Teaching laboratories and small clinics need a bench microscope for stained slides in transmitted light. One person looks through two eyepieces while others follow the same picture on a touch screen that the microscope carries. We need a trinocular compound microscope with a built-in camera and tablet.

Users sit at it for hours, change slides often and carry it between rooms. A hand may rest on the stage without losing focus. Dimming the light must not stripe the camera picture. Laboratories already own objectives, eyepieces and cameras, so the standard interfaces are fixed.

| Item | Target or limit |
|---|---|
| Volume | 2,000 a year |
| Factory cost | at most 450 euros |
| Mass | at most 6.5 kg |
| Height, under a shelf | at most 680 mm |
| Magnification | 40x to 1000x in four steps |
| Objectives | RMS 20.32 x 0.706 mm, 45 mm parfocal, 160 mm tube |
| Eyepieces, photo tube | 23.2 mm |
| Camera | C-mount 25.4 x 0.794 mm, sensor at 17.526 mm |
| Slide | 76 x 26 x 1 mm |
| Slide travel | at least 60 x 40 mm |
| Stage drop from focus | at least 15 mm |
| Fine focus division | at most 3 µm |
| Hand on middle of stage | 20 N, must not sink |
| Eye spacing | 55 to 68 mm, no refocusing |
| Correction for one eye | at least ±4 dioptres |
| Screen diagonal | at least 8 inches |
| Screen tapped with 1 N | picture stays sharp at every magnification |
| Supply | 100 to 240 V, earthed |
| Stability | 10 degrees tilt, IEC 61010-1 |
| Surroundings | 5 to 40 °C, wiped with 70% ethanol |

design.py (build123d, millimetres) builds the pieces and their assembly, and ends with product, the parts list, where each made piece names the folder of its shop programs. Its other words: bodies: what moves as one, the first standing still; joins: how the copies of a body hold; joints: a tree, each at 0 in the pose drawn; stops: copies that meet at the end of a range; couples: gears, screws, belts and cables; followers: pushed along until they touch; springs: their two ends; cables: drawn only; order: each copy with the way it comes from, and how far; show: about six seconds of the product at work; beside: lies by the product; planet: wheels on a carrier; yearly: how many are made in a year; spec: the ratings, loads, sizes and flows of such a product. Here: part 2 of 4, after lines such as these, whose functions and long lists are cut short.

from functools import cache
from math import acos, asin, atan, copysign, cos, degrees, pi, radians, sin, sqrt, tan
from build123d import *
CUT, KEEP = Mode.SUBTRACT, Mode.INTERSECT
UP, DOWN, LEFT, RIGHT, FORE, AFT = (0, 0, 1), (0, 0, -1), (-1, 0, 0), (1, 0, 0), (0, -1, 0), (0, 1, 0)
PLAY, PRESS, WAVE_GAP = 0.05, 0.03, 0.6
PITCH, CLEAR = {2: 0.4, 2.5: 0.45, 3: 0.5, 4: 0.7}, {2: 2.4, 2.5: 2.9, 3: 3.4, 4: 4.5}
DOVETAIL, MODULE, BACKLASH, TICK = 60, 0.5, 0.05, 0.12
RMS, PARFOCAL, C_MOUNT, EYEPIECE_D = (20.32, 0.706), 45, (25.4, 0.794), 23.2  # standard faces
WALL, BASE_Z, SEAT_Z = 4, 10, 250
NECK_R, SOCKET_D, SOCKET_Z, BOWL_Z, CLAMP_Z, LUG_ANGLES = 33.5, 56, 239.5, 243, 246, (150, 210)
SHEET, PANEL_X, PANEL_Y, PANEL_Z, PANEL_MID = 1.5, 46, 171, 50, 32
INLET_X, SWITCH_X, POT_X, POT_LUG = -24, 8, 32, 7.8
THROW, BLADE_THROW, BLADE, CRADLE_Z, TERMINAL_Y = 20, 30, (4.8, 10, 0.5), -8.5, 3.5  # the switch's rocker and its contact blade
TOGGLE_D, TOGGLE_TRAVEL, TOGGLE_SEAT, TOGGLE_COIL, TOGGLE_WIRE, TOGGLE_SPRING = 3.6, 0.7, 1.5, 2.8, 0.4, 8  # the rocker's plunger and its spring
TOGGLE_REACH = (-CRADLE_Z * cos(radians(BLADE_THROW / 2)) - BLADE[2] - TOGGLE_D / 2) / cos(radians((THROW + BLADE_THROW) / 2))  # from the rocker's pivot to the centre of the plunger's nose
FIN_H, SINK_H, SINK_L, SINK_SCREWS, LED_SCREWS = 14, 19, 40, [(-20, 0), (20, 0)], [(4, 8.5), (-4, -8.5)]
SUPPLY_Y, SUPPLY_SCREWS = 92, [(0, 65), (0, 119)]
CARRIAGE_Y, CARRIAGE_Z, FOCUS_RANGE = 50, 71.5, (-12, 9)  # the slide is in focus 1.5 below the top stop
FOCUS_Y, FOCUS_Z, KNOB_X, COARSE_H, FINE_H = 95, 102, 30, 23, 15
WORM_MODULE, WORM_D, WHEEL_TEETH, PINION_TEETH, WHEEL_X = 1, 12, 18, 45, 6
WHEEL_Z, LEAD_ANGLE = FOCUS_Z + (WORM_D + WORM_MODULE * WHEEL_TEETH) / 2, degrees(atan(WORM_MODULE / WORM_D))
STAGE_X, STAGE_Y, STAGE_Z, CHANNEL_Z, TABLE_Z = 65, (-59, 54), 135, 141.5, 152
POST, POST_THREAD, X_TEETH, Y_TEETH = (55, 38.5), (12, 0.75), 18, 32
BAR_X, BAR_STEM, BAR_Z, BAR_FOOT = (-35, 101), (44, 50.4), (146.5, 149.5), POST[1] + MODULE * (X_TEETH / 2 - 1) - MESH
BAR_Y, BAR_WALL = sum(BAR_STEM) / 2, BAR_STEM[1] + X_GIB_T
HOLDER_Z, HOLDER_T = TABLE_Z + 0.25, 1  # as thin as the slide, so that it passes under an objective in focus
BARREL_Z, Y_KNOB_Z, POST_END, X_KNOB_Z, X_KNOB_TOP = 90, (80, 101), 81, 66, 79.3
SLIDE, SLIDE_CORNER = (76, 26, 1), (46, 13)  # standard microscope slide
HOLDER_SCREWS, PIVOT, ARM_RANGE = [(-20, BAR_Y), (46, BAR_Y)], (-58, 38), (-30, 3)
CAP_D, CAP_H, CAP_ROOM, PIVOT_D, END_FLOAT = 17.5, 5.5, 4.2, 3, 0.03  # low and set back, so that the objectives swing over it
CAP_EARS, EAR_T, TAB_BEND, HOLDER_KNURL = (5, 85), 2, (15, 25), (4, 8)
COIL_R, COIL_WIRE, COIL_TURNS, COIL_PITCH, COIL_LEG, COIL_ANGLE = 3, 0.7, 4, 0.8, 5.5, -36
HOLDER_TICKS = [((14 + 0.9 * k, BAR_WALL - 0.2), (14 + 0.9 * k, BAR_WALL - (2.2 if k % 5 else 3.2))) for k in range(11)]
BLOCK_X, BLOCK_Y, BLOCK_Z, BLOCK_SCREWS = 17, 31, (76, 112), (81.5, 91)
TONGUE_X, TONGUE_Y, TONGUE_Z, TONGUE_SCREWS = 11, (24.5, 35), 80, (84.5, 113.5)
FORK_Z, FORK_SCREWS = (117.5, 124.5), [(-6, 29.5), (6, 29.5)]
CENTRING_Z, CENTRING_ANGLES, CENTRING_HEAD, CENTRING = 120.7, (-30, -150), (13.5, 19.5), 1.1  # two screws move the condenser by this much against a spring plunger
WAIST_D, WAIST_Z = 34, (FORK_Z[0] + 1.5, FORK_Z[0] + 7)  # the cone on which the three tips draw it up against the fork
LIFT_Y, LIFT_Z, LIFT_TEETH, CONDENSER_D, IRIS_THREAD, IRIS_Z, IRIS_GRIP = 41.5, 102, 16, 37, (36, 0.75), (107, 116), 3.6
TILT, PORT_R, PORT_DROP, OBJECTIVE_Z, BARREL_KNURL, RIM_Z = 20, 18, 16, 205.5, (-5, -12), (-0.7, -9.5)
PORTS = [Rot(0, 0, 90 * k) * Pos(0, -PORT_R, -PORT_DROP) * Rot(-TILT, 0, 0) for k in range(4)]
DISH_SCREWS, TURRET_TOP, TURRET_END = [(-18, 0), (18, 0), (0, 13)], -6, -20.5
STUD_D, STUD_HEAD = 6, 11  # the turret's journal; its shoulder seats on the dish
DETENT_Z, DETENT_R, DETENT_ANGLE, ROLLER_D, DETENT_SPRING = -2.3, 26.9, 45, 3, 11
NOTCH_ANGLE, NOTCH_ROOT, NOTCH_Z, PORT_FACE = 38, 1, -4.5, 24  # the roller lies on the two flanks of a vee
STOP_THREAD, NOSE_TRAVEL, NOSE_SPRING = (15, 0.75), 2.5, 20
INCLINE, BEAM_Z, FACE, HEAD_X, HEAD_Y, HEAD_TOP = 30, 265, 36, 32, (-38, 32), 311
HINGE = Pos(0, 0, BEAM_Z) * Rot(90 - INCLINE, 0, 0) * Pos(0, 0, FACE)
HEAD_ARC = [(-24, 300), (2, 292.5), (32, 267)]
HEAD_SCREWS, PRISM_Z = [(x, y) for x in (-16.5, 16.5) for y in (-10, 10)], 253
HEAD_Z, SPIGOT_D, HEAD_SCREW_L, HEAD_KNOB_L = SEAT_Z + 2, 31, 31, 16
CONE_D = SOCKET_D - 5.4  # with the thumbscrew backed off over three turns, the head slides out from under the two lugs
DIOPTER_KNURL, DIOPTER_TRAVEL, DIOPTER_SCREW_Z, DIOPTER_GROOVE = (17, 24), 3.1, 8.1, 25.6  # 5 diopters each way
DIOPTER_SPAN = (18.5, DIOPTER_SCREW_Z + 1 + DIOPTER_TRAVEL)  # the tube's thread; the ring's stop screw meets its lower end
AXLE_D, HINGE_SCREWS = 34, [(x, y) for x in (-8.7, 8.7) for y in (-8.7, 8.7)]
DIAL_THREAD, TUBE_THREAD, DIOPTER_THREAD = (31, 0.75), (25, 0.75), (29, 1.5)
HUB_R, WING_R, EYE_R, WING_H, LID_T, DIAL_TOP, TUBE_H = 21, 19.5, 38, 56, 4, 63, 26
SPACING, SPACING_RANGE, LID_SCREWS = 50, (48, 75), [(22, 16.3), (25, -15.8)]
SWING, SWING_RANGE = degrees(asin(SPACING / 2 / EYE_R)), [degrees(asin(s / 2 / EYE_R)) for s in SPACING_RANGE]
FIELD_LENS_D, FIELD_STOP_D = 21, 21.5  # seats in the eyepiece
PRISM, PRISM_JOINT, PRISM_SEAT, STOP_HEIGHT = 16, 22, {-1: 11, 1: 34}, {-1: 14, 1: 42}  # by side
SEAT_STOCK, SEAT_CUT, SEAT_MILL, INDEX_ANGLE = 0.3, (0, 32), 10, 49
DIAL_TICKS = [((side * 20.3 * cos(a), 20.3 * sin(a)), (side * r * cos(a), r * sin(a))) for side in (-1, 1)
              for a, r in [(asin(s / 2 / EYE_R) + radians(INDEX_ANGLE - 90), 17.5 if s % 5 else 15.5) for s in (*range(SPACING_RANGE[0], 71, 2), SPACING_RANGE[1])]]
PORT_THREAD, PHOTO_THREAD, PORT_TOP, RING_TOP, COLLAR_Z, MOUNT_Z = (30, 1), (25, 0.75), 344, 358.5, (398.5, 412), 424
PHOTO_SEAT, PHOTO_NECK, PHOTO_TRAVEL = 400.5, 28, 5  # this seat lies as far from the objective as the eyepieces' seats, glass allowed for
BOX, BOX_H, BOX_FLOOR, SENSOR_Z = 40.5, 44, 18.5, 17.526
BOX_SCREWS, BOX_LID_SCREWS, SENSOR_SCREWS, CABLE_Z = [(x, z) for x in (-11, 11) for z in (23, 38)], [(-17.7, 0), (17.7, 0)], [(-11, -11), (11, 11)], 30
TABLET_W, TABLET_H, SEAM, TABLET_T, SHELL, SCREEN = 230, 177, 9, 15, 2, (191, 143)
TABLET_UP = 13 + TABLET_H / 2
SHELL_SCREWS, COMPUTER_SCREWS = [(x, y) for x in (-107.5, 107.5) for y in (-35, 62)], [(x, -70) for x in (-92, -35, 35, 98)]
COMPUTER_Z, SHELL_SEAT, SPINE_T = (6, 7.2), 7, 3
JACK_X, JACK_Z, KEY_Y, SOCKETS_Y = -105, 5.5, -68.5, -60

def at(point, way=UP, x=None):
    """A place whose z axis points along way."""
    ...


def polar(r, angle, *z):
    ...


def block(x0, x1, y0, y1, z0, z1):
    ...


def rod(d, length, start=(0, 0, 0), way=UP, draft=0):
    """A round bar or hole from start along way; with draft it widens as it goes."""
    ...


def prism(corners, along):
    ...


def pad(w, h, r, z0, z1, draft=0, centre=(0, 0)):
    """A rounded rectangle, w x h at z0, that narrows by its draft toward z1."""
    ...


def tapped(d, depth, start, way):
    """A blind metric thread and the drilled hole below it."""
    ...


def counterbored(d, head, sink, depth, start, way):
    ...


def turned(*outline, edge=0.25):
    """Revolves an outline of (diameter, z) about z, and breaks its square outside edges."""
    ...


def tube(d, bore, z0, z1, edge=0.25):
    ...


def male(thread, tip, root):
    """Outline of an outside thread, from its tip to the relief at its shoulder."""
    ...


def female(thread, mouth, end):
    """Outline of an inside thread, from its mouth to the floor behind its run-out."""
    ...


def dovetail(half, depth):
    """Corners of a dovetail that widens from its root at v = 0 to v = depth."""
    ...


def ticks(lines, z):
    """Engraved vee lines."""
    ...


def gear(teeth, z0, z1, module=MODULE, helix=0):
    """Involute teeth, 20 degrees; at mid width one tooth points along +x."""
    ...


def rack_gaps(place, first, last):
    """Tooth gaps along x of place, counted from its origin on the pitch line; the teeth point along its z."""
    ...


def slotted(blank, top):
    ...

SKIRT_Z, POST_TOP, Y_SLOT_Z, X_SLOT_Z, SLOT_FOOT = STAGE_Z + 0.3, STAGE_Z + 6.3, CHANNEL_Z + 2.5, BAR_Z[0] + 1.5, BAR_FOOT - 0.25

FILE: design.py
def make_post():
    return turned((4, POST_END), (8, POST_END), (8, BARREL_Z + 1), (8 - PLAY, BARREL_Z + 1), (8 - PLAY, SKIRT_Z - 1), (14, SKIRT_Z - 1), (14, SKIRT_Z),
                  *male(POST_THREAD, POST_TOP, SKIRT_Z)[::-1], (4, POST_TOP))


Y_PINION_SPAN, X_PINION_SPAN = (SKIRT_Z - 6, SKIRT_Z - 1 - PLAY), (BAR_Z[0] + 0.2, BAR_Z[1] - 0.1)


def make_y_barrel(teeth=True):
    a, b = Y_PINION_SPAN
    with BuildPart() as part:
        add(rod(14, a - BARREL_Z, (0, 0, BARREL_Z)))
        add(gear(Y_TEETH, a, b) if teeth else rod(MODULE * (Y_TEETH + 2), b - a, (0, 0, a)))
        add(rod(8.05, 50, (0, 0, BARREL_Z)), mode=CUT)
    return part.part


def make_y_knob():
    a, b = Y_KNOB_Z
    with BuildPart() as part:
        add(turned((17, a), (25, a), (25, b), (14.05, b), (14.05, BARREL_Z), (17, BARREL_Z), edge=0.5))
        add(rod(3, 14, (0, 0, b - 5), LEFT), mode=CUT)
    return part.part


X_SHAFT = (X_KNOB_Z + 2, X_PINION_SPAN[1])


def make_x_shaft(stock=0):  # knurled in its pinion
    return tube(4 - PLAY + stock, 0, *X_SHAFT)


def make_x_pinion(teeth=True):
    a, b = X_PINION_SPAN
    with BuildPart() as part:
        add(rod(7, a - POST_TOP, (0, 0, POST_TOP)))
        add(gear(X_TEETH, a, b) if teeth else rod(MODULE * (X_TEETH + 2), b - a, (0, 0, a)))
        add(rod(4 - PLAY - PRESS, b - POST_TOP, (0, 0, POST_TOP)), mode=CUT)
    return part.part


def make_x_knob():
    with BuildPart() as part:
        add(turned((4, X_KNOB_Z), (21, X_KNOB_Z), (21, X_KNOB_TOP), (10, X_KNOB_TOP), (10, POST_END - WAVE_GAP), (4, POST_END - WAVE_GAP), edge=0.4))
        add(rod(3, 12, (0, 0, X_KNOB_Z + 7), LEFT), mode=CUT)
    return part.part


def round_pivot(r, angle):
    return Vector(PIVOT) + Vector(polar(r, angle))


def make_holder_plate():
    x, y = SLIDE_CORNER
    opened = lambda t: round_pivot(t, 180 + ARM_RANGE[0]) + Vector(polar(3, 90 + ARM_RANGE[0]))  # the tab stops on this edge
    with BuildPart() as part:
        with BuildSketch(Plane.XY.offset(HOLDER_Z)) as plate:
            Polygon((x, -14), (x + 13, -14), (x + 13, BAR_WALL), (-44, BAR_WALL), (-48, 53.5), (-64, 53.5), opened(13.5), opened(0), PIVOT,
                    round_pivot(13.5, -40 + ARM_RANGE[1]), (x - SLIDE[0], y), (-14, y), (-10, 28), (x - 12, 28), (x - 10, y), (x, y), align=None)
            fillet([v for v in plate.vertices() if v.X > x or v.Y > 50], 2)
            for places, d in (([PIVOT], CAP_D + 0.3), ([SLIDE_CORNER], 2.4), (HOLDER_SCREWS, CLEAR[3]), ([round_pivot(12, a) for a in CAP_EARS], 2)):
                with Locations(places):
                    Circle(d / 2, mode=CUT)
        extrude(amount=HOLDER_T)
        add(ticks(HOLDER_TICKS, HOLDER_Z + HOLDER_T), mode=CUT)
    return part.part


def coil_place(x, y, z=0):
    return (Rot(0, 0, COIL_ANGLE) * Pos(x, y, z)).position


LEG_PIN = COIL_R + COIL_WIRE / 2 + 1, COIL_LEG - 1.3
COIL_Z, TAB_RADIUS, TAB_LENGTH = HOLDER_T + COIL_WIRE / 2 + 0.1, 3, 11


def arm_flat():
    """The holder's arm about its pivot, up to the bend of its tab; its hollow edge presses on the slide's corner."""
    corner = Vector(SLIDE_CORNER[0] - SLIDE[0] - PIVOT[0], SLIDE_CORNER[1] - SLIDE[1] - PIVOT[1])
    with BuildSketch() as arm:
        with BuildLine():
            Polyline((-6, -3), (0, 0), polar(12.5, -40))
            ThreePointArc(polar(12.5, -40), corner, (38, -58))
            ThreePointArc((38, -58), (38.5, -60.5), (36, -61.5))
            ThreePointArc((36, -61.5), (9, -44), (-6, -3))
        make_face()
        Circle(CAP_D / 2 - 0.15)  # runs on the cap's rim, which keeps the arm level
        Rectangle(TAB_BEND[0], 6, align=(Align.MAX, Align.CENTER))
        Circle(1, mode=CUT)
        with Locations(coil_place(LEG_PIN[0], -LEG_PIN[1])):
            Circle(1.98 / 2, mode=CUT)
    return arm.sketch


def tab_flat():
    with BuildSketch() as tab:
        Rectangle(TAB_LENGTH, 6, align=(Align.MAX, Align.CENTER))
        fillet(tab.vertices().group_by(Axis.X)[0], 2.5)
    return tab.sketch


def make_holder_arm():
    centre = (-TAB_BEND[0], -3, HOLDER_T + TAB_RADIUS)
    with BuildPart() as part:
        extrude(arm_flat(), HOLDER_T, dir=UP)
        add(at(centre, AFT, DOWN) * (Solid.make_cylinder(TAB_RADIUS + HOLDER_T, 6, angle=TAB_BEND[1]) - rod(2 * TAB_RADIUS, 6)))
        add(Solid.extrude((Pos(-TAB_BEND[0], 0, 0) * tab_flat()).face(), (0, 0, HOLDER_T)).rotate(Axis(centre, AFT), TAB_BEND[1]))
    return part.part


def make_holder_cap():
    bosses = [rod(4.7, CAP_H, draft=2), rod(2, 3, coil_place(*LEG_PIN, 2.5), UP, 1), rod(2.4, 3, coil_place(LEG_PIN[0] + 1.1, LEG_PIN[1] + 0.6, 2.5), UP, 1)]
    with BuildPart() as part:
        add(rod(CAP_D, CAP_H, draft=-2))
        fillet(part.edges().sort_by(Axis.Z)[-1], 1.8)
        with BuildSketch():
            for a in CAP_EARS:
                SlotCenterPoint(polar(6, a), polar(12, a), 6.5)
        extrude(amount=EAR_T)
        add(rod(14.8, CAP_ROOM, draft=-2).cut(*bosses), mode=CUT)
        add([rod(PIVOT_D, CAP_H)] + [rod(CLEAR[2], EAR_T, polar(12, a, 0)) for a in CAP_EARS], mode=CUT)
    return part.part


def make_arm_pivot():
    d, top = PIVOT_D - 0.03, HOLDER_T + END_FLOAT + CAP_H
    return slotted(turned((0, 0), (2 + PRESS, 0), (2 + PRESS, HOLDER_T), (d, HOLDER_T), (d, top), (5.5, top), (5.5, top + 1.3), (0, top + 1.3), edge=0.15), top + 1.3)


def make_arm_spring():
    rise = COIL_TURNS * COIL_PITCH
    with BuildPart() as part:
        add(tube(2 * COIL_R + COIL_WIRE, 2 * COIL_R - COIL_WIRE, -COIL_WIRE / 2, rise + COIL_WIRE / 2, 0))
        add([rod(COIL_WIRE - 0.01, COIL_LEG, (COIL_R, 0, 0), FORE), rod(COIL_WIRE - 0.01, COIL_LEG, (COIL_R, 0, rise), AFT)])
    return part.part


def make_holder_screw():
    return turned((0, -5), *male((3, PITCH[3]), -5, 0), (5, 0), (5, 3), *[(7, z) for z in HOLDER_KNURL], (0, HOLDER_KNURL[1]))


# ---------------------------------------------------------------- Condenser

LIFT_RACK_Y, LIFT_WAY_Y = LIFT_Y - MODULE * LIFT_TEETH / 2, TONGUE_Y[1] + 0.2


def make_condenser_guide():
    way = [(u, BLOCK_Y + v, BLOCK_Z[0]) for u, v in dovetail(8, LIFT_WAY_Y - BLOCK_Y)]
    with BuildPart() as part:
        add(block(-BLOCK_X, BLOCK_X, BLOCK_Y, CARRIAGE_Y, *BLOCK_Z))
        add([prism(way, (0, 0, 40)), block(-4.5, 4.5, BLOCK_Y, LIFT_RACK_Y + 1, *BLOCK_Z)], mode=CUT)
        add([counterbored(4, 7.5, 4.3, 12, (0, LIFT_RACK_Y + 1, z), AFT) for z in BLOCK_SCREWS], mode=CUT)
        add(rod(9.5, BLOCK_X + 5, (BLOCK_X, LIFT_Y, LIFT_Z), LEFT) + rod(6, 2 * BLOCK_X, (BLOCK_X, LIFT_Y, LIFT_Z), LEFT), mode=CUT)
    return part.part


def make_condenser_slide():
    face = BLOCK_Y - PLAY / 2
    tongue = [(u, face + v, TONGUE_Z) for u, v in dovetail(8 - PLAY, TONGUE_Y[1] - face)]
    with BuildPart() as part:
        add(block(-TONGUE_X, TONGUE_X, TONGUE_Y[0], face, TONGUE_Z, FORK_Z[0]))
        add(prism(tongue, (0, 0, FORK_Z[0] - TONGUE_Z)))
        add([counterbored(2.5, 5, 3.2, 11, (0, TONGUE_Y[0], z), AFT) for z in TONGUE_SCREWS] + [tapped(2.5, 7, (x, y, FORK_Z[0]), DOWN) for x, y in FORK_SCREWS], mode=CUT)
    return part.part


LIFT_RACK = at((0, LIFT_RACK_Y, LIFT_Z), AFT, UP), -9, 5


def make_condenser_rack(teeth=True):
    with BuildPart() as part:
        add(block(-4, 4, TONGUE_Y[1], LIFT_RACK_Y + MODULE, TONGUE_Z + 1, FORK_Z[0] - 0.5))
        add([rod(2.5, 4, (0, TONGUE_Y[1], z), AFT) for z in TONGUE_SCREWS] + teeth * rack_gaps(*LIFT_RACK), mode=CUT)
    return part.part


LIFT_SPAN, LIFT_KNOB_X = (-4.5, 4.5), -36
LIFT_KNURL = (LIFT_KNOB_X + 9, LIFT_KNOB_X)


def make_condenser_pinion(teeth=True):
    (a, b), head = LIFT_SPAN, BLOCK_X + 2.5
    with BuildPart() as part:
        add(turned((0, LIFT_KNOB_X + 2), (6 - PLAY, LIFT_KNOB_X + 2), (6 - PLAY, 11.5), (9.5 - PLAY, 11.5), (9.5 - PLAY, BLOCK_X), (11.5, BLOCK_X), (11.5, head), (0, head)))
        add(gear(LIFT_TEETH, a, b) if teeth else rod(MODULE * (LIFT_TEETH + 2), b - a, (0, 0, a)))
        add(tapped(3, 7, (0, 0, LIFT_KNOB_X + 2), UP), mode=CUT)
    return slotted(part.part, head)


def make_condenser_knob():
    x = LIFT_KNOB_X
    with BuildPart() as part:
        add(turned((10.2, x), (21, x), (21, LIFT_KNURL[0]), (13, LIFT_KNURL[0]), (13, -BLOCK_X - WAVE_GAP), (6, -BLOCK_X - WAVE_GAP), (6, x + 1.8), (10.2, x + 1.8), edge=0.4))
        add(rod(3, 8, (0, 0, x + 13.5), RIGHT), mode=CUT)
    return part.part


def make_knob_screw():
    return slotted(turned((0, -6), *male((3, PITCH[3]), -6, 0), (10, 0), (10, 1.8), (0, 1.8)), 1.8)


def make_fork():
    with BuildPart() as part:
        with BuildSketch(Plane.XY.offset(FORK_Z[0])) as fork:
            Circle(26)
            Rectangle(2 * TONGUE_X, TONGUE_Y[1] - 0.5, align=(Align.CENTER, Align.MIN))
            fillet([v for v in fork.vertices() if abs(abs(v.X) - TONGUE_X) < 0.01], 3.5)
            Circle(CONDENSER_D / 2 + CENTRING, mode=CUT)
            Polygon((0, 0), polar(40, -135), polar(40, -45), align=None, mode=CUT)
        extrude(amount=FORK_Z[1] - FORK_Z[0])
        add([counterbored(2.5, 5, 3, 8, (x, y, FORK_Z[1]), DOWN) for x, y in FORK_SCREWS] + [rod(3, 10, polar(17, a, CENTRING_Z), polar(1, a, 0)) for a in CENTRING_ANGLES], mode=CUT)
        add(rod(4, 20, (0, 17, CENTRING_Z), AFT), mode=CUT)
    return part.part


def waist_r(z):
    return (WAIST_D + (CONDENSER_D - WAIST_D) * (z - WAIST_Z[0]) / (WAIST_Z[1] - WAIST_Z[0])) / 2


def make_centring_screw():
    a, b = CENTRING_HEAD
    return slotted(turned((0, 0), (3, 0), (3, 10), (4, 11), (4, a), (7, a), (7, b), (0, b)), b)


def make_condenser_body():
    z, top = FORK_Z[0], CHANNEL_Z - 0.3
    return turned((26.1, IRIS_Z[1] - IRIS_GRIP), *male(IRIS_THREAD, IRIS_Z[1] - IRIS_GRIP, IRIS_Z[1]), (44, IRIS_Z[1]), (44, z), (WAIST_D, z), (WAIST_D, WAIST_Z[0]), (CONDENSER_D, WAIST_Z[1]),
                  (CONDENSER_D, z + 8.5), (30, z + 8.5), (30, z + 11), (24.2, z + 11), (13.8, top - 5.5), (13.8, top), (10, top), (10, top - 0.8), (12.1, top - 0.8), (12.1, top - 6), (22, z + 11), (22, z + 10), (26.1, z + 10))


def make_filter_ring():  # takes a 32 mm filter
    z = IRIS_Z[0]
    return turned((29, z - 3), (39, z - 3), (39, z), *male(IRIS_THREAD, z + IRIS_GRIP, z)[::-1], (32.2, z + IRIS_GRIP), (32.2, z - 2), (29, z - 2), edge=0.15)


# ---------------------------------------------------------------- Nosepiece

def roller_slot():
    return Rot(0, 0, DETENT_ANGLE) * pad(8, ROLLER_D + 0.03, 1.3, DETENT_Z - ROLLER_D / 2 - PLAY, 0, centre=(DETENT_R, 0))


def make_dish():
    with BuildPart() as part:
        add(turned((4, 0), (55, 0), (55, TURRET_TOP + 1.5), (48.4, TURRET_TOP + 1.5), (48.4, TURRET_TOP + 0.5), (4, TURRET_TOP + 0.5)))
        add([rod(16, 6, (0, -13.2, 0), DOWN)] + [rod(3, 6, (x, y, 0), DOWN) for x, y in DISH_SCREWS], mode=CUT)
        add([rod(ROLLER_D, 15, polar(DETENT_R - 1.5 - DETENT_SPRING, DETENT_ANGLE, DETENT_Z), polar(1, DETENT_ANGLE, 0)), roller_slot()], mode=CUT)
    return part.part


def turret_blank():
    return turned((STUD_D, TURRET_TOP), (55.6, TURRET_TOP), (55.6, RIM_Z[0]), *[(61, z) for z in RIM_Z], (58, -13.4), (19, TURRET_END), (STUD_D, TURRET_END))


def notch_path(r=0):
    """Three corners of a detent's vee; with r, of the path of a roller or cutter of that radius in it."""
    apex = DETENT_R + (ROLLER_D / 2 - r) / cos(radians(NOTCH_ANGLE))
    half = (apex - 26.5) / tan(radians(NOTCH_ANGLE))
    return [(26.5, -half), (apex, 0), (26.5, half)]


def make_turret():
    d, pitch = RMS  # four RMS ports
    port = rod(PORT_FACE, 5, way=DOWN) + rod(d, 4.8) + rod(d - pitch, 6.2) + rod(16, 16)
    with BuildPart() as part:
        add(turret_blank())
        add([place * port for place in PORTS], mode=CUT)
        with BuildSketch(mode=Mode.PRIVATE) as notch:
            Polygon(*notch_path(), align=None)
            fillet(notch.vertices().sort_by(Axis.X)[-1], NOTCH_ROOT)
        add([Rot(0, 0, DETENT_ANGLE + 90 * k) * Solid.extrude(notch.face(), (0, 0, NOTCH_Z)) for k in range(4)], mode=CUT)
    return part.part


def make_turret_stud():
    d, z = STUD_D - PLAY, TURRET_TOP + 0.5 - TURRET_END + WAVE_GAP
    return slotted(turned((0, -5), *male((4, PITCH[4]), -5, 0), (d, 0), (d, z), (STUD_HEAD, z), (STUD_HEAD, z + 2.5), (0, z + 2.5)), z + 2.5)


def barrel(*rest):
    """An objective's barrel from its RMS thread and shoulder, at z = 0, to the end of its knurled ring."""
    return turned(*male(RMS, 4.2, 0), (22.5, 0), (22.5, BARREL_KNURL[0]), *[(23, z) for z in BARREL_KNURL], *rest)


def make_barrel_4x():
    return barrel((20, -12), (20, -25), (18, -26), (11, -26), (11, -25), (13, -25), (13, 4.2))


def make_barrel_10x():
    return barrel((19.5, -12), (19.5, -29.5), (16, -29.5), (16, -37), (10, -39), (7, -39), (7, -36.5), (13, -36.5), (13, 4.2))


def make_sprung_barrel():
    return barrel((20, -12), (20, -31), (17, -31), (17, -38), (12, -40.5), (9, -40.5), (9, -30), (13, -30), (13, -1.5), *female(STOP_THREAD, 4.2, 0)[::-1])


def make_objective_nose():
    return turned((7, -NOSE_SPRING), (13 - 2 * PLAY, -NOSE_SPRING), (13 - 2 * PLAY, -30), (9 - PLAY, -30), (9 - PLAY, -42.5), (5.5, -44.4), (3, -44.4), (3, -42), (7, -42))


def make_objective_stop():
    return turned((7.5, NOSE_TRAVEL - NOSE_SPRING), (10, NOSE_TRAVEL - NOSE_SPRING), (10, 0), *male(STOP_THREAD, 0, 4.2), (17, 4.2), (17, 5), (7.5, 5))


def make_objective_spring():
    return tube(12, 10.5, 0, NOSE_SPRING, 0)


def make_detent_spring():
    return tube(2.8, 2, 0, DETENT_SPRING, 0)


# ---------------------------------------------------------------- Head

def under_arc(lift, x=50):
    """What lies under the head's curved top, lifted or sunk."""
    arc = Edge.make_three_point_arc(*((-x, y, z) for y, z in HEAD_ARC))
    return rod(2 * (arc.radius + lift), 2 * x, arc.arc_center, RIGHT)


def head_form(wall, front, z):
    """The head's outside, or its room: upright sides, curved top and inclined face."""
    return pad(2 * (HEAD_X - wall), HEAD_Y[1] - HEAD_Y[0] - 2 * wall, 8 - wall, z, 305, 0.7, (0, sum(HEAD_Y) / 2)) & under_arc(-wall) & HINGE * block(-50, 50, -90, 90, -120, -front)


@cache
def head_room():
    return head_form(3, 6, HEAD_Z - 1).cut(*[rod(6.5, 50, (x, y, HEAD_Z), UP, 0.7) for x, y in HEAD_SCREWS])


@cache
def head_shell(stock=0):
    with BuildPart() as part:
        add(head_form(0, -stock, HEAD_Z))
        add(rod(35, 36, (0, 0, HEAD_TOP), DOWN, 1))
        add(head_room(), mode=CUT)
        add(rod(28, 42, (0, 0, HEAD_TOP), DOWN, -1.5), mode=CUT)
    return part.part


def make_head_housing():
    d, pitch = PORT_THREAD
    with BuildPart() as part:
        add(head_shell())
        add([rod(d, 8, (0, 0, HEAD_TOP), DOWN) + rod(d - pitch, 10, (0, 0, HEAD_TOP), DOWN), HINGE * rod(18, 8, (0, 0, 1), DOWN)], mode=CUT)
        add([HINGE * rod(2.5, 8, (x, y, 1), DOWN) for x, y in HINGE_SCREWS], mode=CUT)
        add([tapped(3, 10, (x, y, HEAD_Z), UP) for x, y in HEAD_SCREWS], mode=CUT)
    return part.part


def make_head_floor():  # shuts the prisms' room, and bears on the neck all round
    with BuildPart() as part:
        add(pad(2 * HEAD_X, HEAD_Y[1] - HEAD_Y[0], 8, SEAT_Z, HEAD_Z, centre=(0, sum(HEAD_Y) / 2)))
        add([rod(SPIGOT_D + 0.3, 3, (0, 0, SEAT_Z))] + [rod(CLEAR[3], 3, (x, y, SEAT_Z)) for x, y in HEAD_SCREWS], mode=CUT)
    return part.part


def cap_cone(less):
    return rod(41 - 2 * less, 45, (0, 0, HEAD_TOP - 0.1 - less), DOWN, 6)


def cap_notch():
    return HINGE * block(-10, 10, 10, HUB_R + 0.5, -6, 3)


def make_head_cap():
    with BuildPart() as part:
        add(under_arc(1.6) & pad(2 * HEAD_X - 3, 50, 6, 265, 305, 0, (0, 4)))
        add(cap_cone(0))
        fillet(part.edges().sort_by(Axis.Z)[-1], 1)
        add([under_arc(0.1), cap_cone(1.8), rod(35.6, 5, (0, 0, HEAD_TOP), DOWN), HINGE * block(-50, 50, -50, HUB_R + 0.5, -0.3, 20), cap_notch()], mode=CUT)
    return part.part


def dovetail_r(z):
    return CONE_D / 2 - (z - SOCKET_Z - 1) / tan(radians(DOVETAIL))


def make_head_dovetail():
    z, neck = SOCKET_Z + 0.3, 2 * dovetail_r(CLAMP_Z)
    with BuildPart() as part:
        add(turned((20, z), (CONE_D, z), (CONE_D, SOCKET_Z + 1), (neck, CLAMP_Z), (neck, SEAT_Z), (SPIGOT_D, SEAT_Z), (SPIGOT_D, PRISM_Z), (18, PRISM_Z), (18, PRISM_Z - 1), (20, PRISM_Z - 1)))
        add([counterbored(3, 6, 3.3, 11, (x, y, z), UP) for x, y in HEAD_SCREWS], mode=CUT)
    return part.part


CLAMP_TIP = dovetail_r(CLAMP_Z - 1.55)


def make_head_screw():
    return turned((0, 0), (3.1, 0), (4, 0.45), (4, HEAD_SCREW_L), (0, HEAD_SCREW_L))


def make_head_knob():
    return turned((4 - PRESS, 0), (7.8, 0), (7.8, HEAD_KNOB_L - 1.5), (6, HEAD_KNOB_L), (0, HEAD_KNOB_L), (0, 12.7), (3.8, 12), (3.8, 11), (4 - PRESS, 11))


def axle_windows(side):
    """The window for one side's prism and, opposite it, the slot whose ends stop that side; each is cut from the side where it lies."""
    (a, b), r = map(radians, SWING_RANGE), AXLE_D / 2
    window = block(*sorted((side * 1.5, side * (r + 1))), -r - 4, 7, PRISM_SEAT[side] - 1.8, PRISM_SEAT[side] + PRISM + 1.8)
    low, high = ((r - 1.5) * cos(b) - 1.5 * sin(b), r * cos(a) + 1.5 * sin(a))
    return window.fillet(2.1, window.edges().filter_by(Axis.X)), block(*sorted((-side * 7, -side * (r + 1))), low, high, STOP_HEIGHT[side] - 2, STOP_HEIGHT[side] + 2)


def axle_blank():
    top = WING_H + WAVE_GAP
    return turned((18, 0), (AXLE_D - PLAY, 0), (AXLE_D - PLAY, top), *female(DIAL_THREAD, top, top - 4.6), (DIAL_THREAD[0] - DIAL_THREAD[1], 3), (18, 3))


def make_hinge_axle():
    with BuildPart() as part:
        add(axle_blank())
        add([cut for side in (-1, 1) for cut in axle_windows(side)] + [rod(CLEAR[2.5], 3, (x, y, 0)) for x, y in HINGE_SCREWS], mode=CUT)
    return part.part


def wing_outline(side):
    """Hub and wing of an eyepiece housing; the eyepiece lies on +x."""
    lean = degrees(acos((HUB_R - WING_R) / EYE_R))
    hub, eye = (lambda a: polar(HUB_R, side * a)), (lambda a: Vector(EYE_R, 0) + Vector(polar(WING_R, side * a)))
    with BuildSketch() as wing:
        with BuildLine():
            ThreePointArc(hub(lean), hub(180), hub(-38))
            Polyline(hub(-38), (25, -side * WING_R), eye(-90))
            ThreePointArc(eye(-90), eye(0), eye(lean))
            Line(eye(lean), hub(lean))
        make_face()
    return wing.face()


def wing_form(side, wall=0, bottom=PLAY):
    outline = Face(wing_outline(side).outer_wire().offset_2d(-wall)) if wall else wing_outline(side)
    return Solid.extrude_taper(Pos(0, 0, WING_H) * (outline if outline.normal_at().Z < 0 else -outline), (0, 0, bottom - WING_H), 0.7)


def other_hub(z0, z1, draft):
    """Room for the other housing's hub."""
    way = UP if z1 > z0 else DOWN
    return rod(2 * HUB_R + 0.6, abs(z1 - z0), (0, 0, z0), way, draft) + prism([(9, -30, z0), (9, 30, z0), (-30, 30, z0), (-30, -30, z0)], (0.6 * bool(draft), 0, z1 - z0))


def heel(lift=0):
    """The slant behind the outer mirror."""
    return prism([(EYE_R + 2 - lift, -30, -1), (EYE_R + 25, -30, -1), (EYE_R + 25, -30, 22 + lift)], (0, 60, 0))


def housing_room(side):
    """The pocket for the prisms, with the two ribs that they are cemented on."""
    seat, outline = PRISM_SEAT[side] + SEAT_STOCK, wing_outline(side)
    with BuildPart() as room:
        with BuildSketch(Plane.XY.offset(WING_H)):
            add(outline)
            offset(amount=-2.3 - 1.6)
            Circle(20 + 1.6, mode=CUT)
            with Locations([(u, side * v) for u, v in LID_SCREWS]):
                Circle(2.5 + 1.6, mode=CUT)
            offset(amount=1.6)
        extrude(amount=3 - WING_H, taper=0.8)
        add([*(pad(14, 3.6, 1.5, 2, seat, 0.8, (24, y)) for y in (-6, 6)), heel(4)], mode=CUT)
        add(pad(22, PRISM + 2.5, 2, WING_H, seat, 0.8, (19, 0)))
    return room.part


def eye_housing(side, bore=AXLE_D):
    mid = WING_H / 2
    with BuildPart() as part:
        add(wing_form(side))
        add(other_hub(mid, WING_H + 1, 0.8) if side < 0 else other_hub(mid + PLAY, -1, 0.8), mode=CUT)
        add([heel(), housing_room(side)], mode=CUT)
        if bore:  # hub and prism seat are cut in one set-up, so that they are square
            add(pad(SEAT_CUT[1] - SEAT_CUT[0] + SEAT_MILL, PRISM + 0.2, SEAT_MILL / 2, PRISM_SEAT[side], PRISM_SEAT[side] + 2, centre=(sum(SEAT_CUT) / 2, 0)), mode=CUT)
            add([rod(bore, WING_H), rod(3, 8, (-15, 0, STOP_HEIGHT[side]), LEFT)] + [tapped(2, 7, (u, side * v, WING_H), DOWN) for u, v in LID_SCREWS], mode=CUT)
    return part.part


def make_left_housing():
    return eye_housing(-1)


def make_right_housing():
    return eye_housing(1)


def lid_index(side):
    return [(polar(HUB_R + 0.7, side * INDEX_ANGLE), polar(HUB_R + 3, side * INDEX_ANGLE))]


def lid(side):
    with BuildPart() as part:
        extrude(wing_outline(side), LID_T, dir=UP)
        add(other_hub(0, LID_T, 0), mode=CUT)
        add([rod(TUBE_THREAD[0], LID_T, (EYE_R, 0, 0))] + [counterbored(2, 4.4, 1.8, LID_T, (u, side * v, LID_T), DOWN) for u, v in LID_SCREWS], mode=CUT)
        add(ticks(lid_index(side), LID_T), mode=CUT)
    return part.part


def make_left_lid():
    return lid(-1)


def make_right_lid():
    return lid(1)


def make_hinge_nut():  # screwed home on the axle, which sets the washer's gap
    z, top = WING_H + WAVE_GAP, WING_H + LID_T
    with BuildPart() as part:
        add(turned((20, z - 4), *male(DIAL_THREAD, z - 4, z), (2 * HUB_R, z), (2 * HUB_R, top), (20, top)))
        add([rod(2.5, 2.5, (x, 0, top), DOWN) for x in (-13, 13)], mode=CUT)  # for a pin spanner
    return part.part


def make_dial():  # stuck on the nut with its scale upright
    z = WING_H + LID_T
    with BuildPart() as part:
        add(turned((0, z - 2), (19.9, z - 2), (19.9, z), (2 * HUB_R, z), (2 * HUB_R, DIAL_TOP), (0, DIAL_TOP)))
        add(ticks(DIAL_TICKS, DIAL_TOP), mode=CUT)
    return part.part


def make_eye_tube():  # for a 23.2 mm eyepiece
    return turned((20, -LID_T), *male(TUBE_THREAD, -LID_T, 0), (31, 0), (31, TUBE_H), (EYEPIECE_D, TUBE_H), (EYEPIECE_D, 3), (20, 3))


def make_diopter_tube():  # for a 23.2 mm eyepiece
    d, (tip, end) = DIOPTER_THREAD[0], DIOPTER_SPAN
    return turned((20, -LID_T), *male(TUBE_THREAD, -LID_T, 0), (31, 0), (31, 3), (DIOPTER_GROOVE, 3), (DIOPTER_GROOVE, end), (d, end), (d, tip), (26.5, tip), (26.5, tip + 1),
                  (EYEPIECE_D, tip + 1), (EYEPIECE_D, 3), (20, 3))


RING_SPAN = (3 + DIOPTER_TRAVEL, DIOPTER_SPAN[0] + DIOPTER_TRAVEL + 0.1)


def make_diopter_ring():
    bore = female(DIOPTER_THREAD, *RING_SPAN)[::-1]
    with BuildPart() as part:
        add(turned((32, RING_SPAN[0]), (32, DIOPTER_KNURL[0]), *[(35, h) for h in DIOPTER_KNURL], (32, TUBE_H), (23.4, TUBE_H), (23.4, bore[0][1]), *bore))
        add(rod(2, 4, (13, 0, DIOPTER_SCREW_Z), RIGHT), mode=CUT)  # for the stop screw
    return part.part


def make_eyepiece():  # 23.2 mm barrel; between the lenses the bore is a cone that passes the whole field
    return turned((FIELD_LENS_D, -6.5), (FIELD_STOP_D, -6.5), (FIELD_STOP_D, -18), (EYEPIECE_D - PLAY, -18), (EYEPIECE_D - PLAY, 0), (28, 0), (28, 33.5), (26, 35), (17, 35),
                  (14.5, 33), (14.5, 32.5), (16, 32.5), (16, 28), (FIELD_LENS_D - 0.6, 8), (FIELD_LENS_D, 8))


def make_field_stop():  # 18 mm field, 10 mm under the eyepiece's shoulder
    return tube(FIELD_STOP_D - PLAY, 18, -10, -6.5, 0.15)


# ---------------------------------------------------------------- Camera

def make_photo_port():
    z, (d, pitch) = HEAD_TOP, PHOTO_THREAD
    return turned((d - pitch, z - 6.5), *male(PORT_THREAD, z - 6.5, z), (39, z), (39, z + 13.5), (38.4, z + 13.5), (38.4, z + 14.5), (39, z + 14.5), (39, PORT_TOP - 7.5), (35, PORT_TOP),
                  (d, PORT_TOP), (d, PORT_TOP - 16), (d - pitch, PORT_TOP - 16))

def make_lock_ring():  # its skirt hides the thread by which the tube can be lowered
    d, z = PHOTO_THREAD[0], RING_TOP - PHOTO_TRAVEL
    return turned((d, PORT_TOP), (29, PORT_TOP), (29, RING_TOP), (d + 0.4, RING_TOP), (d + 0.4, z), (d, z))


def make_photo_tube():  # for a 23.2 mm barrel
    (a, b), d, z, mouth = COLLAR_Z, PHOTO_THREAD[0], PHOTO_SEAT, PHOTO_NECK + 0.2
    with BuildPart() as part:
        add(turned((20, PORT_TOP - 11), (d, PORT_TOP - 11), (d, a), (33, a), (33, b), (mouth, b), (mouth, z), (EYEPIECE_D, z), (EYEPIECE_D, z - 19), (20, z - 19)))
        add(rod(3, 18, (0, 0, (a + b) / 2), AFT), mode=CUT)
    return part.part


def make_adapter():  # 23.2 mm barrel to C-mount
    z, top = PHOTO_SEAT, COLLAR_Z[1]
    return turned((19, top - 15), (17, top - 15), (17, z - 18), (EYEPIECE_D - PLAY, z - 18), (EYEPIECE_D - PLAY, z), (PHOTO_NECK, z), (PHOTO_NECK, top + 0.2), (33.5, top + 0.2),
                  (33.5, MOUNT_Z), *male(C_MOUNT, MOUNT_Z + 3.8, MOUNT_Z)[::-1], (19, MOUNT_Z + 3.8))


def make_camera_box():  # C-mount, tapped through the floor
    with BuildPart() as part:
        add(pad(BOX, BOX, 2, 0, BOX_H))
        add([pad(30, 30, 4.2, BOX_FLOOR, BOX_H), rod(C_MOUNT[0], BOX_FLOOR)], mode=CUT)
        add([rod(d, 6, (x, -BOX / 2, z), AFT) for d, x, z in [(8, 0, CABLE_Z)] + [(3, x, z) for x, z in BOX_SCREWS]], mode=CUT)
        add([tapped(2.5, 6, (x, y, BOX_H), DOWN) for x, y in BOX_LID_SCREWS] + [tapped(2, 5, (x, y, BOX_FLOOR), DOWN) for x, y in SENSOR_SCREWS], mode=CUT)
    return part.part


def make_camera_lid():
    with BuildPart() as part:
        add(pad(BOX + 1, BOX - 1, 2, 0, SHEET))
        add([rod(CLEAR[2.5], SHEET, (x, y, 0)) for x, y in BOX_LID_SCREWS], mode=CUT)
    return part.part


def shell_form(wall, z0, z1):
    """A tablet shell's outside or room, from its rim at z0 to its face at z1."""
    form = pad(TABLET_W - 2 * wall, TABLET_H - 2 * wall, 5.5 - wall, z0, z1, 2)
    return form.fillet(2.5 - wall, form.faces().sort_by(Axis.Z)[-1 if z1 > z0 else 0].edges())


def shell_notches():
    """Openings in the rim for the power socket, the data sockets and the power key."""
    x, y = TABLET_W / 2 - 1, TABLET_H / 2 - 1
    return [pad(w, h, 0.8, SEAM, z, 3, centre) for w, h, z, centre in ((10, 6, SHELL + 0.5, (JACK_X, -y)), (6, 41, 4, (-x, SOCKETS_Y)), (6, 11, 4, (x, KEY_Y)))]


def make_rear_shell():
    with BuildPart() as part:
        add(shell_form(0, SEAM, 0))
        add(shell_form(SHELL, SEAM, SHELL), mode=CUT)
        add([rod(7, SEAM - 1, (x, y, SEAM), DOWN, 1) for x, y in SHELL_SCREWS] + [rod(4, COMPUTER_Z[0] - 1, (x, y, COMPUTER_Z[0]), DOWN, 1) for x, y in COMPUTER_SCREWS])
        add([rod(4.6, SHELL_SEAT, (x, y, SHELL_SEAT), DOWN, 1) + rod(2.5, 3, (x, y, SEAM), DOWN) for x, y in SHELL_SCREWS] + [rod(1.4, 5.3, (x, y, COMPUTER_Z[0]), DOWN) for x, y in COMPUTER_SCREWS], mode=CUT)
        add([rod(d, SHELL, (x, z - TABLET_UP, 0)) for d, x, z in [(8, 0, CABLE_Z)] + [(CLEAR[3], x, z) for x, z in BOX_SCREWS]] + shell_notches(), mode=CUT)
    return part.part


def make_spine():  # bonded in the rear shell, it takes the screen's load to the camera box
    half = [(30, 4 - TABLET_H / 2), (30, -45), (75, 40), (75, 55)]
    with BuildPart() as part:
        with BuildSketch(Plane.XY.offset(SHELL)) as plate:
            Polygon(*half, *[(-x, y) for x, y in half[::-1]], align=None)
            fillet(plate.vertices(), 4)
        extrude(amount=SPINE_T)
        add([rod(d, SPINE_T, (x, z - TABLET_UP, SHELL)) for d, x, z in [(8.2, 0, CABLE_Z)] + [(CLEAR[3], x, z) for x, z in BOX_SCREWS]], mode=CUT)
    return part.part


def make_bezel():
    with BuildPart() as part:
        add(shell_form(0, SEAM, TABLET_T))
        add(shell_form(SHELL, SEAM, TABLET_T - SHELL), mode=CUT)
        add([rod(5, 5, (x, y, SEAM), UP, 1) for x, y in SHELL_SCREWS])
        add([rod(1.75, 5, (x, y, SEAM)) for x, y in SHELL_SCREWS] + [pad(SCREEN[0] + 0.4, SCREEN[1] + 0.4, 0.5, TABLET_T - SHELL, TABLET_T)], mode=CUT)
        add(pad(TABLET_W - 6, TABLET_H - 6, 3, TABLET_T - 0.3, TABLET_T), mode=CUT)
    return part.part


# ---------------------------------------------------------------- Bought parts

# The slides' and the hinge's stop screws, the gib screws, the socket lugs and the two ring nuts are set, and locked with adhesive that the joins leave out
STANDARD = {
    "Foot screw": "ISO7045 M4x12", "Cover screw": "ISO7045 M3x8", "Sink screw": "ISO7045 M3x20", "LED screw": "ISO7045 M3x6", "Supply screw": "ISO7045 M3x6",
    "Board screw": "ISO7045 M3x6", "Standoff": "STANDOFF M3x6", "Earth stud": "STUD M4x12", "Earth nut": "ISO4032 M4", "Earth screw": "ISO7045 M4x8",
    "Guide screw": "ISO10642 M4x10", "Rack screw": "ISO4762 M2.5x16", "Axle screw": "ISO10642 M4x12", "Reducer ball": "BALL 12",
    "Focus gib screw": "ISO4026 M2.5x6", "Bearing screw": "ISO4762 M2.5x6", "Hub set screw": "ISO4026 M3x6", "Coarse screw": "ISO7045 M2.5x6", "Fine set screw": "ISO4026 M3x3", "Fine washer": "NYLON M3",
    "Stage screw": "ISO10642 M4x16", "Y rack screw": "ISO7045 M3x10", "Vernier screw": "ISO7045 M3x8", "Y stop screw": "ISO4026 M3x8", "X stop screw": "ISO4026 M3x6",
    "Post nut": "ISO4035 M8x0.75", "Y set screw": "ISO4026 M3x5", "X set screw": "ISO4026 M3x8", "Y gib screw": "ISO4026 M2.5x8", "X gib screw": "ISO4026 M2x3",
    "Cap screw": "ISO7045 M2x3", "Spring pin": "ISO2338 2x4",
    "Block screw": "ISO4762 M4x16", "Lift rack screw": "ISO4762 M2.5x10", "Fork screw": "ISO4762 M2.5x10", "Lift set screw": "ISO4026 M3x3",
    "Dish screw": "ISO7045 M3x8", "Diopter screw": "ISO4026 M2x3",
    "Socket lug": "ISO4026 M4x10", "Dovetail screw": "ISO4762 M3x16", "Hinge screw": "ISO4762 M2.5x8", "Hinge stop screw": "ISO4026 M3x5", "Lid screw": "ISO7045 M2x8",
    "Adapter set screw": "ISO4026 M3x3", "Sensor screw": "ISO7045 M2x6", "Box lid screw": "ISO7045 M2.5x6", "Box screw": "ISO7045 M3x10",
    "Shell screw": "TAPPING 2.2x6.5", "Computer screw": "TAPPING 1.8x6"}


def nut(d, flats, high):
    return prism([polar(flats / sqrt(3), 60 * k, 0) for k in range(6)], (0, 0, high)) - rod(d, high)


@cache
def standard(name):
    kind, size = STANDARD[name].split()
    d, length = (*map(float, size.strip("M").split("x")), 0)[:2]
    shank = [(0, -length), (0.78 * d, -length), (d, 0.12 * d - length)]
    head, high = {1.8: (3.4, 1.5), 2: (4, 1.6), 2.2: (4.2, 1.8), 2.5: (5, 2.1), 3: (5.6, 2.4), 4: (8, 3.1)}.get(d, (0, 0))
    if kind in ("ISO7045", "TAPPING"):
        return turned(*shank, (d, 0), (head, 0), (head, 0.45 * high), (0.6 * head, high), (0, high), edge=0).cut(*(Rot(0, 0, a) * block(-0.45 * d, 0.45 * d, -0.1 * d, 0.1 * d, high / 2, high) for a in (0, 90)))
    if kind in ("ISO4032", "ISO4035"):
        return nut(d, *{4: (7, 3.2), 8: (13, 4)}[d])
    if kind in ("ISO4762", "ISO10642", "ISO4026"):
        top, outline = {"ISO4762": (d, [(d, 0), (1.5 * d + 1 - 0.25 * (d < 3), 0), (1.5 * d + 1 - 0.25 * (d < 3), d)]), "ISO10642": (0, [(d, -0.62 * d), (2.24 * d, 0)]), "ISO4026": (0, [(d, 0)])}[kind]
        return turned(*shank, *outline, (0, top), edge=0) - prism([polar(0.3 * d, 60 * k, top) for k in range(6)], (0, 0, -0.5 * d))
    return {"BALL": lambda: Solid.make_sphere(d / 2), "STANDOFF": lambda: tube(4.2, d, 0, length, 0), "NYLON": lambda: tube(7, 3.2, 0, 0.5, 0)}.get(kind, lambda: rod(d, length))()


WAVE_WASHERS = {"Reducer washer": (21, 27.5, 150), "Tension washer": (8.4, 16, 40), "Y washer": (8.4, 16, 20), "X washer": (4.3, 9, 15), "Lift washer": (6.4, 12, 30),
                "Turret washer": (STUD_D + 0.4, STUD_HEAD, 30), "Hinge washer": (34.5, 41, 120)}  # bore, outside, newtons in the gap


def wave_washer(name):
    bore, d, _ = WAVE_WASHERS[name]
    return tube(d, bore, 0, 0.5, 0)


def lens(d, z0, z1, crown=0):
    """A lens or cemented group; its upper face is crowned."""
    if not crown:
        return rod(d, z1 - z0, (0, 0, z0))
    r = d * d / 8 / crown + crown / 2
    return rod(d, z1 - z0 + crown, (0, 0, z0)) & (Pos(0, 0, z1 + crown - r) * Solid.make_sphere(r)).fuse(rod(d + 1, z1 - z0, (0, 0, z0)))


def make_foot():
    return turned((4.2, 0), (17, 0), (14, -BASE_Z), (8.6, -BASE_Z), (8.6, -2), (4.2, -2), edge=0)


def make_led():
    return rod(20, 1.6).fuse(Pos(0, 0, 1.6) * lens(8, 0, 2, 2.5)).cut(*[rod(3.2, 2, (x, y, 0)) for x, y in LED_SCREWS])


def make_supply():
    return block(-19, 19, SUPPLY_Y - 37, SUPPLY_Y + 37, 0, 24).cut(*[rod(3, 6, (x, y, 0)) for x, y in SUPPLY_SCREWS])


def make_inlet():  # C14, with its fuse drawer
    body = pad(34, 30, 2, 0, 2.5) + pad(31.3, 27.3, 1, -20, 0) + pad(32.3, 8, 1, -SHEET - 2, -SHEET - 0.05) - pad(24.4, 16.4, 2, -14.5, 2.5, centre=(0, 3))
    return body.fuse(*[block(x - 1, x + 1, y - 2, y + 2, -26, z) for x, y, z in ((-7, 1, -2), (7, 1, -2), (0, 5, 0))])


def make_switch_body():
    x, y = BLADE[0] / 2, BLADE[1] / 2
    with BuildPart() as part:
        add([pad(15, 21, 1, 0, 2), pad(12.8, 19, 0.6, -11, 0), pad(5, 20, 1, -SHEET - 2, -SHEET - 0.05)])
        add([block(-5.1, 5.1, -8.4, 8.4, -6, 2), block(-x - 0.1, x + 0.1, -y - 0.2, y + 0.2, -10, -6)], mode=CUT)
        add([block(-2.4, 2.4, v - 0.4, v + 0.4, -17, -10) for v in (-TERMINAL_Y, TERMINAL_Y)])
        add([block(-x, x, -TERMINAL_Y - 0.4, 0, -10, -9.6), block(-x, x, -0.8, 0.8, -10, CRADLE_Z - BLADE[2] / 2)])
        add(rod(2 * BLADE[2], BLADE[0], (-x, 0, CRADLE_Z), RIGHT), mode=CUT)
        for side in (-1, 1):  # the blade's rest, and the contact
            add(Pos(0, 0, CRADLE_Z) * Rot(-side * BLADE_THROW / 2, 0, 0) * rod(2, 1, (0, side * TERMINAL_Y, 0), DOWN))
        add(rod(2.05, 12, (-6, 0, 0), RIGHT), mode=CUT)
    return part.part


def make_rocker():
    with BuildPart() as part:
        add(prism([(-5, y, z) for y, z in ((-7.5, -3.65), (0, -5.5), (5.8, -6), (7, 2.5), (0, 3), (-7, 5))], (10, 0, 0)))  # its two heels are its stops
        add(rod(2, 11.8, (-5.9, 0, 0), RIGHT))
        add(Rot(-THROW / 2, 0, 0) * rod(TOGGLE_D + PLAY, TOGGLE_SPRING, (0, 0, TOGGLE_SEAT), DOWN), mode=CUT)  # the plunger's bore
    return part.part


def make_switch_plunger():  # a greased cup over the spring; its round nose slides over the blade's pivot and tips it
    with BuildPart() as part:
        add(rod(TOGGLE_D, TOGGLE_REACH + TOGGLE_SEAT - TOGGLE_TRAVEL, (0, 0, -TOGGLE_REACH)))
        with Locations((0, 0, -TOGGLE_REACH)):
            Sphere(TOGGLE_D / 2)
        add(rod(TOGGLE_COIL + 0.2, TOGGLE_SPRING, (0, 0, TOGGLE_SEAT), DOWN), mode=CUT)
    return part.part


def make_switch_spring():
    return tube(TOGGLE_COIL, TOGGLE_COIL - 2 * TOGGLE_WIRE, 0, TOGGLE_SPRING, 0)


def make_switch_blade():  # it rocks on a bead in the cradle
    with BuildPart() as part:
        add(pad(*BLADE[:2], 0.5, 0, BLADE[2]))
        add(rod(2 * BLADE[2], BLADE[0], (-BLADE[0] / 2, 0, 0), RIGHT))
    return part.part


def make_earth_tag():  # the toothed washer lies under it, and bites the metal
    return pad(8, 18, 3.9, 0.8, 1.6, centre=(0, 5)) - rod(4.3, 2)


def make_potentiometer():  # its lug keeps it from turning in the panel
    body = rod(17, 9, (0, 0, -SHEET), DOWN) + rod(7, 6.5, (0, 0, -SHEET)) + block(POT_LUG - 0.5, POT_LUG + 0.5, -1.25, 1.25, -SHEET - 1, 0.5)
    return body + block(-6, 6, -14, -7, -SHEET - 3, -SHEET - 1.5) - rod(4.05, 12, (0, 0, 5), DOWN)


def make_pot_shaft():
    return rod(6, 11.25, (0, 0, 5.05)) + rod(4, 12, (0, 0, 5.05), DOWN) - block(1.5, 4, -4, 4, 7, 17)


def make_ball_cage():
    z = TURRET_TOP + 0.75
    return tube(54, 48.6, z - 0.2, z + 0.2, 0).fuse(*[Pos(polar(25.6, 10 * k, z)) * Solid.make_sphere(0.75) for k in range(36)])


def make_plunger():
    return turned((0, 0), (1.8, 0), (1.8, 1.3), (4, 1.3), (4, 16.3), (0, 16.3), edge=0) - block(-2, 2, -0.3, 0.3, 15.5, 17)


def make_iris_housing():
    (a, b), d = IRIS_Z, IRIS_THREAD[0]
    slot = Rot(0, 0, -135 - 2.4) * Solid.make_cylinder(24, 1.7, Plane.XY.offset(a + 3.65), 84.8)
    return tube(46, d, a, b) - rod(38.2, 1.7, (0, 0, a + 3.65)) - slot


def make_iris_ring():
    z = IRIS_Z[0] + 4.5
    return tube(38, 16, z - 0.8, z + 0.8, 0) + rod(1.5, 10, polar(17, -135, z), polar(1, -135, 0)) + rod(5, 5, polar(24.5, -135, z), polar(1, -135, 0))


def make_head_prism():
    return block(-10, 10, -13, 11, PRISM_Z, PRISM_Z + 24) & HINGE * block(-20, 20, -60, 60, -90, -22)


def make_inner_prism():
    return prism([(u, -PRISM / 2, v) for u, v in ((-PRISM / 2, 0), (PRISM_JOINT, 0), (PRISM_JOINT, PRISM), (-PRISM / 2, PRISM))], (0, PRISM, 0))


def make_turning_prism():  # sends all that the splitter passes to the right eye
    return prism([(u, -PRISM / 2, v) for u, v in ((-PRISM / 2, 0), (PRISM_JOINT, 0), (PRISM_JOINT, PRISM), (PRISM / 2, PRISM))], (0, PRISM, 0))


def make_outer_prism():  # cemented to the inner one, it makes a rhomboid, whose beam keeps its direction
    return prism([(u, -PRISM / 2, v) for u, v in ((PRISM_JOINT, 0), (EYE_R - PRISM / 2, 0), (EYE_R + PRISM / 2, PRISM), (PRISM_JOINT, PRISM))], (0, PRISM, 0))


def make_glass_block():  # gives the left eye as much glass as the right
    return Pos(EYE_R, 0, 1.5 * PRISM) * Box(PRISM, PRISM, PRISM)


def make_tube_lens():  # lengthens the objectives' 160 mm tube by the 27 mm that the head adds
    return lens(19.95, SOCKET_Z + 2, PRISM_Z - 1)


def make_relay_lens():
    return lens(18.95, COLLAR_Z[1] - 15, MOUNT_Z + 3)


def make_sensor():
    return pad(28, 28, 4, BOX_FLOOR, BOX_FLOOR + 1.6).fuse(block(-5, 5, -5, 5, SENSOR_Z, BOX_FLOOR)).cut(*[rod(2.2, 2, (x, y, BOX_FLOOR)) for x, y in SENSOR_SCREWS])


def make_display():
    return pad(204, 156, 1, SEAM + 0.6, TABLET_T - SHELL) + pad(*SCREEN, 0.5, TABLET_T - SHELL, TABLET_T - 0.3)


def make_computer():
    x, y = TABLET_W / 2, TABLET_H / 2
    board = block(3.5 - x, x - 3.5, 3.5 - y, -42, *COMPUTER_Z).cut(block(-19, 19, -y, -50, 0, 9), *[rod(2, 2, (u, v, COMPUTER_Z[0])) for u, v in COMPUTER_SCREWS])
    parts = [block(JACK_X - 4.5, JACK_X + 4.5, 0.3 - y, 13 - y, SHELL + 0.55, SEAM - 0.1), block(0.3 - x, 12 - x, SOCKETS_Y - 14, SOCKETS_Y + 18, 4.6, SEAM - 0.2),
             block(x - 8, x + 1.5, KEY_Y - 5, KEY_Y + 5, 4.6, SEAM - 0.6), block(50, 80, -78, -50, 5, 8)]
    return board.fuse(*parts) - rod(5.5, 9.5, (JACK_X, -y, JACK_Z), AFT)


def make_plug():  # 5.5 x 2.1 mm barrel
    ribs = [(d - 0.3 * k, -19 - 2.6 * k - z) for k in range(4) for d, z in ((4.5, 0), (4.5, 1), (6.8, 1), (6.8, 2.6))]
    return turned((0, 9.5), (5.5, 9.5), (5.5, -2), (7.5, -2), (7.5, -19), *ribs, (0, -29.4), edge=0)


# ---------------------------------------------------------------- Assembly

WORM = at((0, FOCUS_Y, FOCUS_Z), RIGHT, UP)
WHEEL = at((WHEEL_X, FOCUS_Y, WHEEL_Z), AFT, DOWN)
LIFT = at((0, LIFT_Y, LIFT_Z), RIGHT, FORE)
CONTROL, ARM, CAP = Pos(*POST, 0), Pos(*PIVOT, HOLDER_Z - END_FLOAT), Pos(*PIVOT, HOLDER_Z + HOLDER_T)
FLIP = Rot(180, 0, 0)
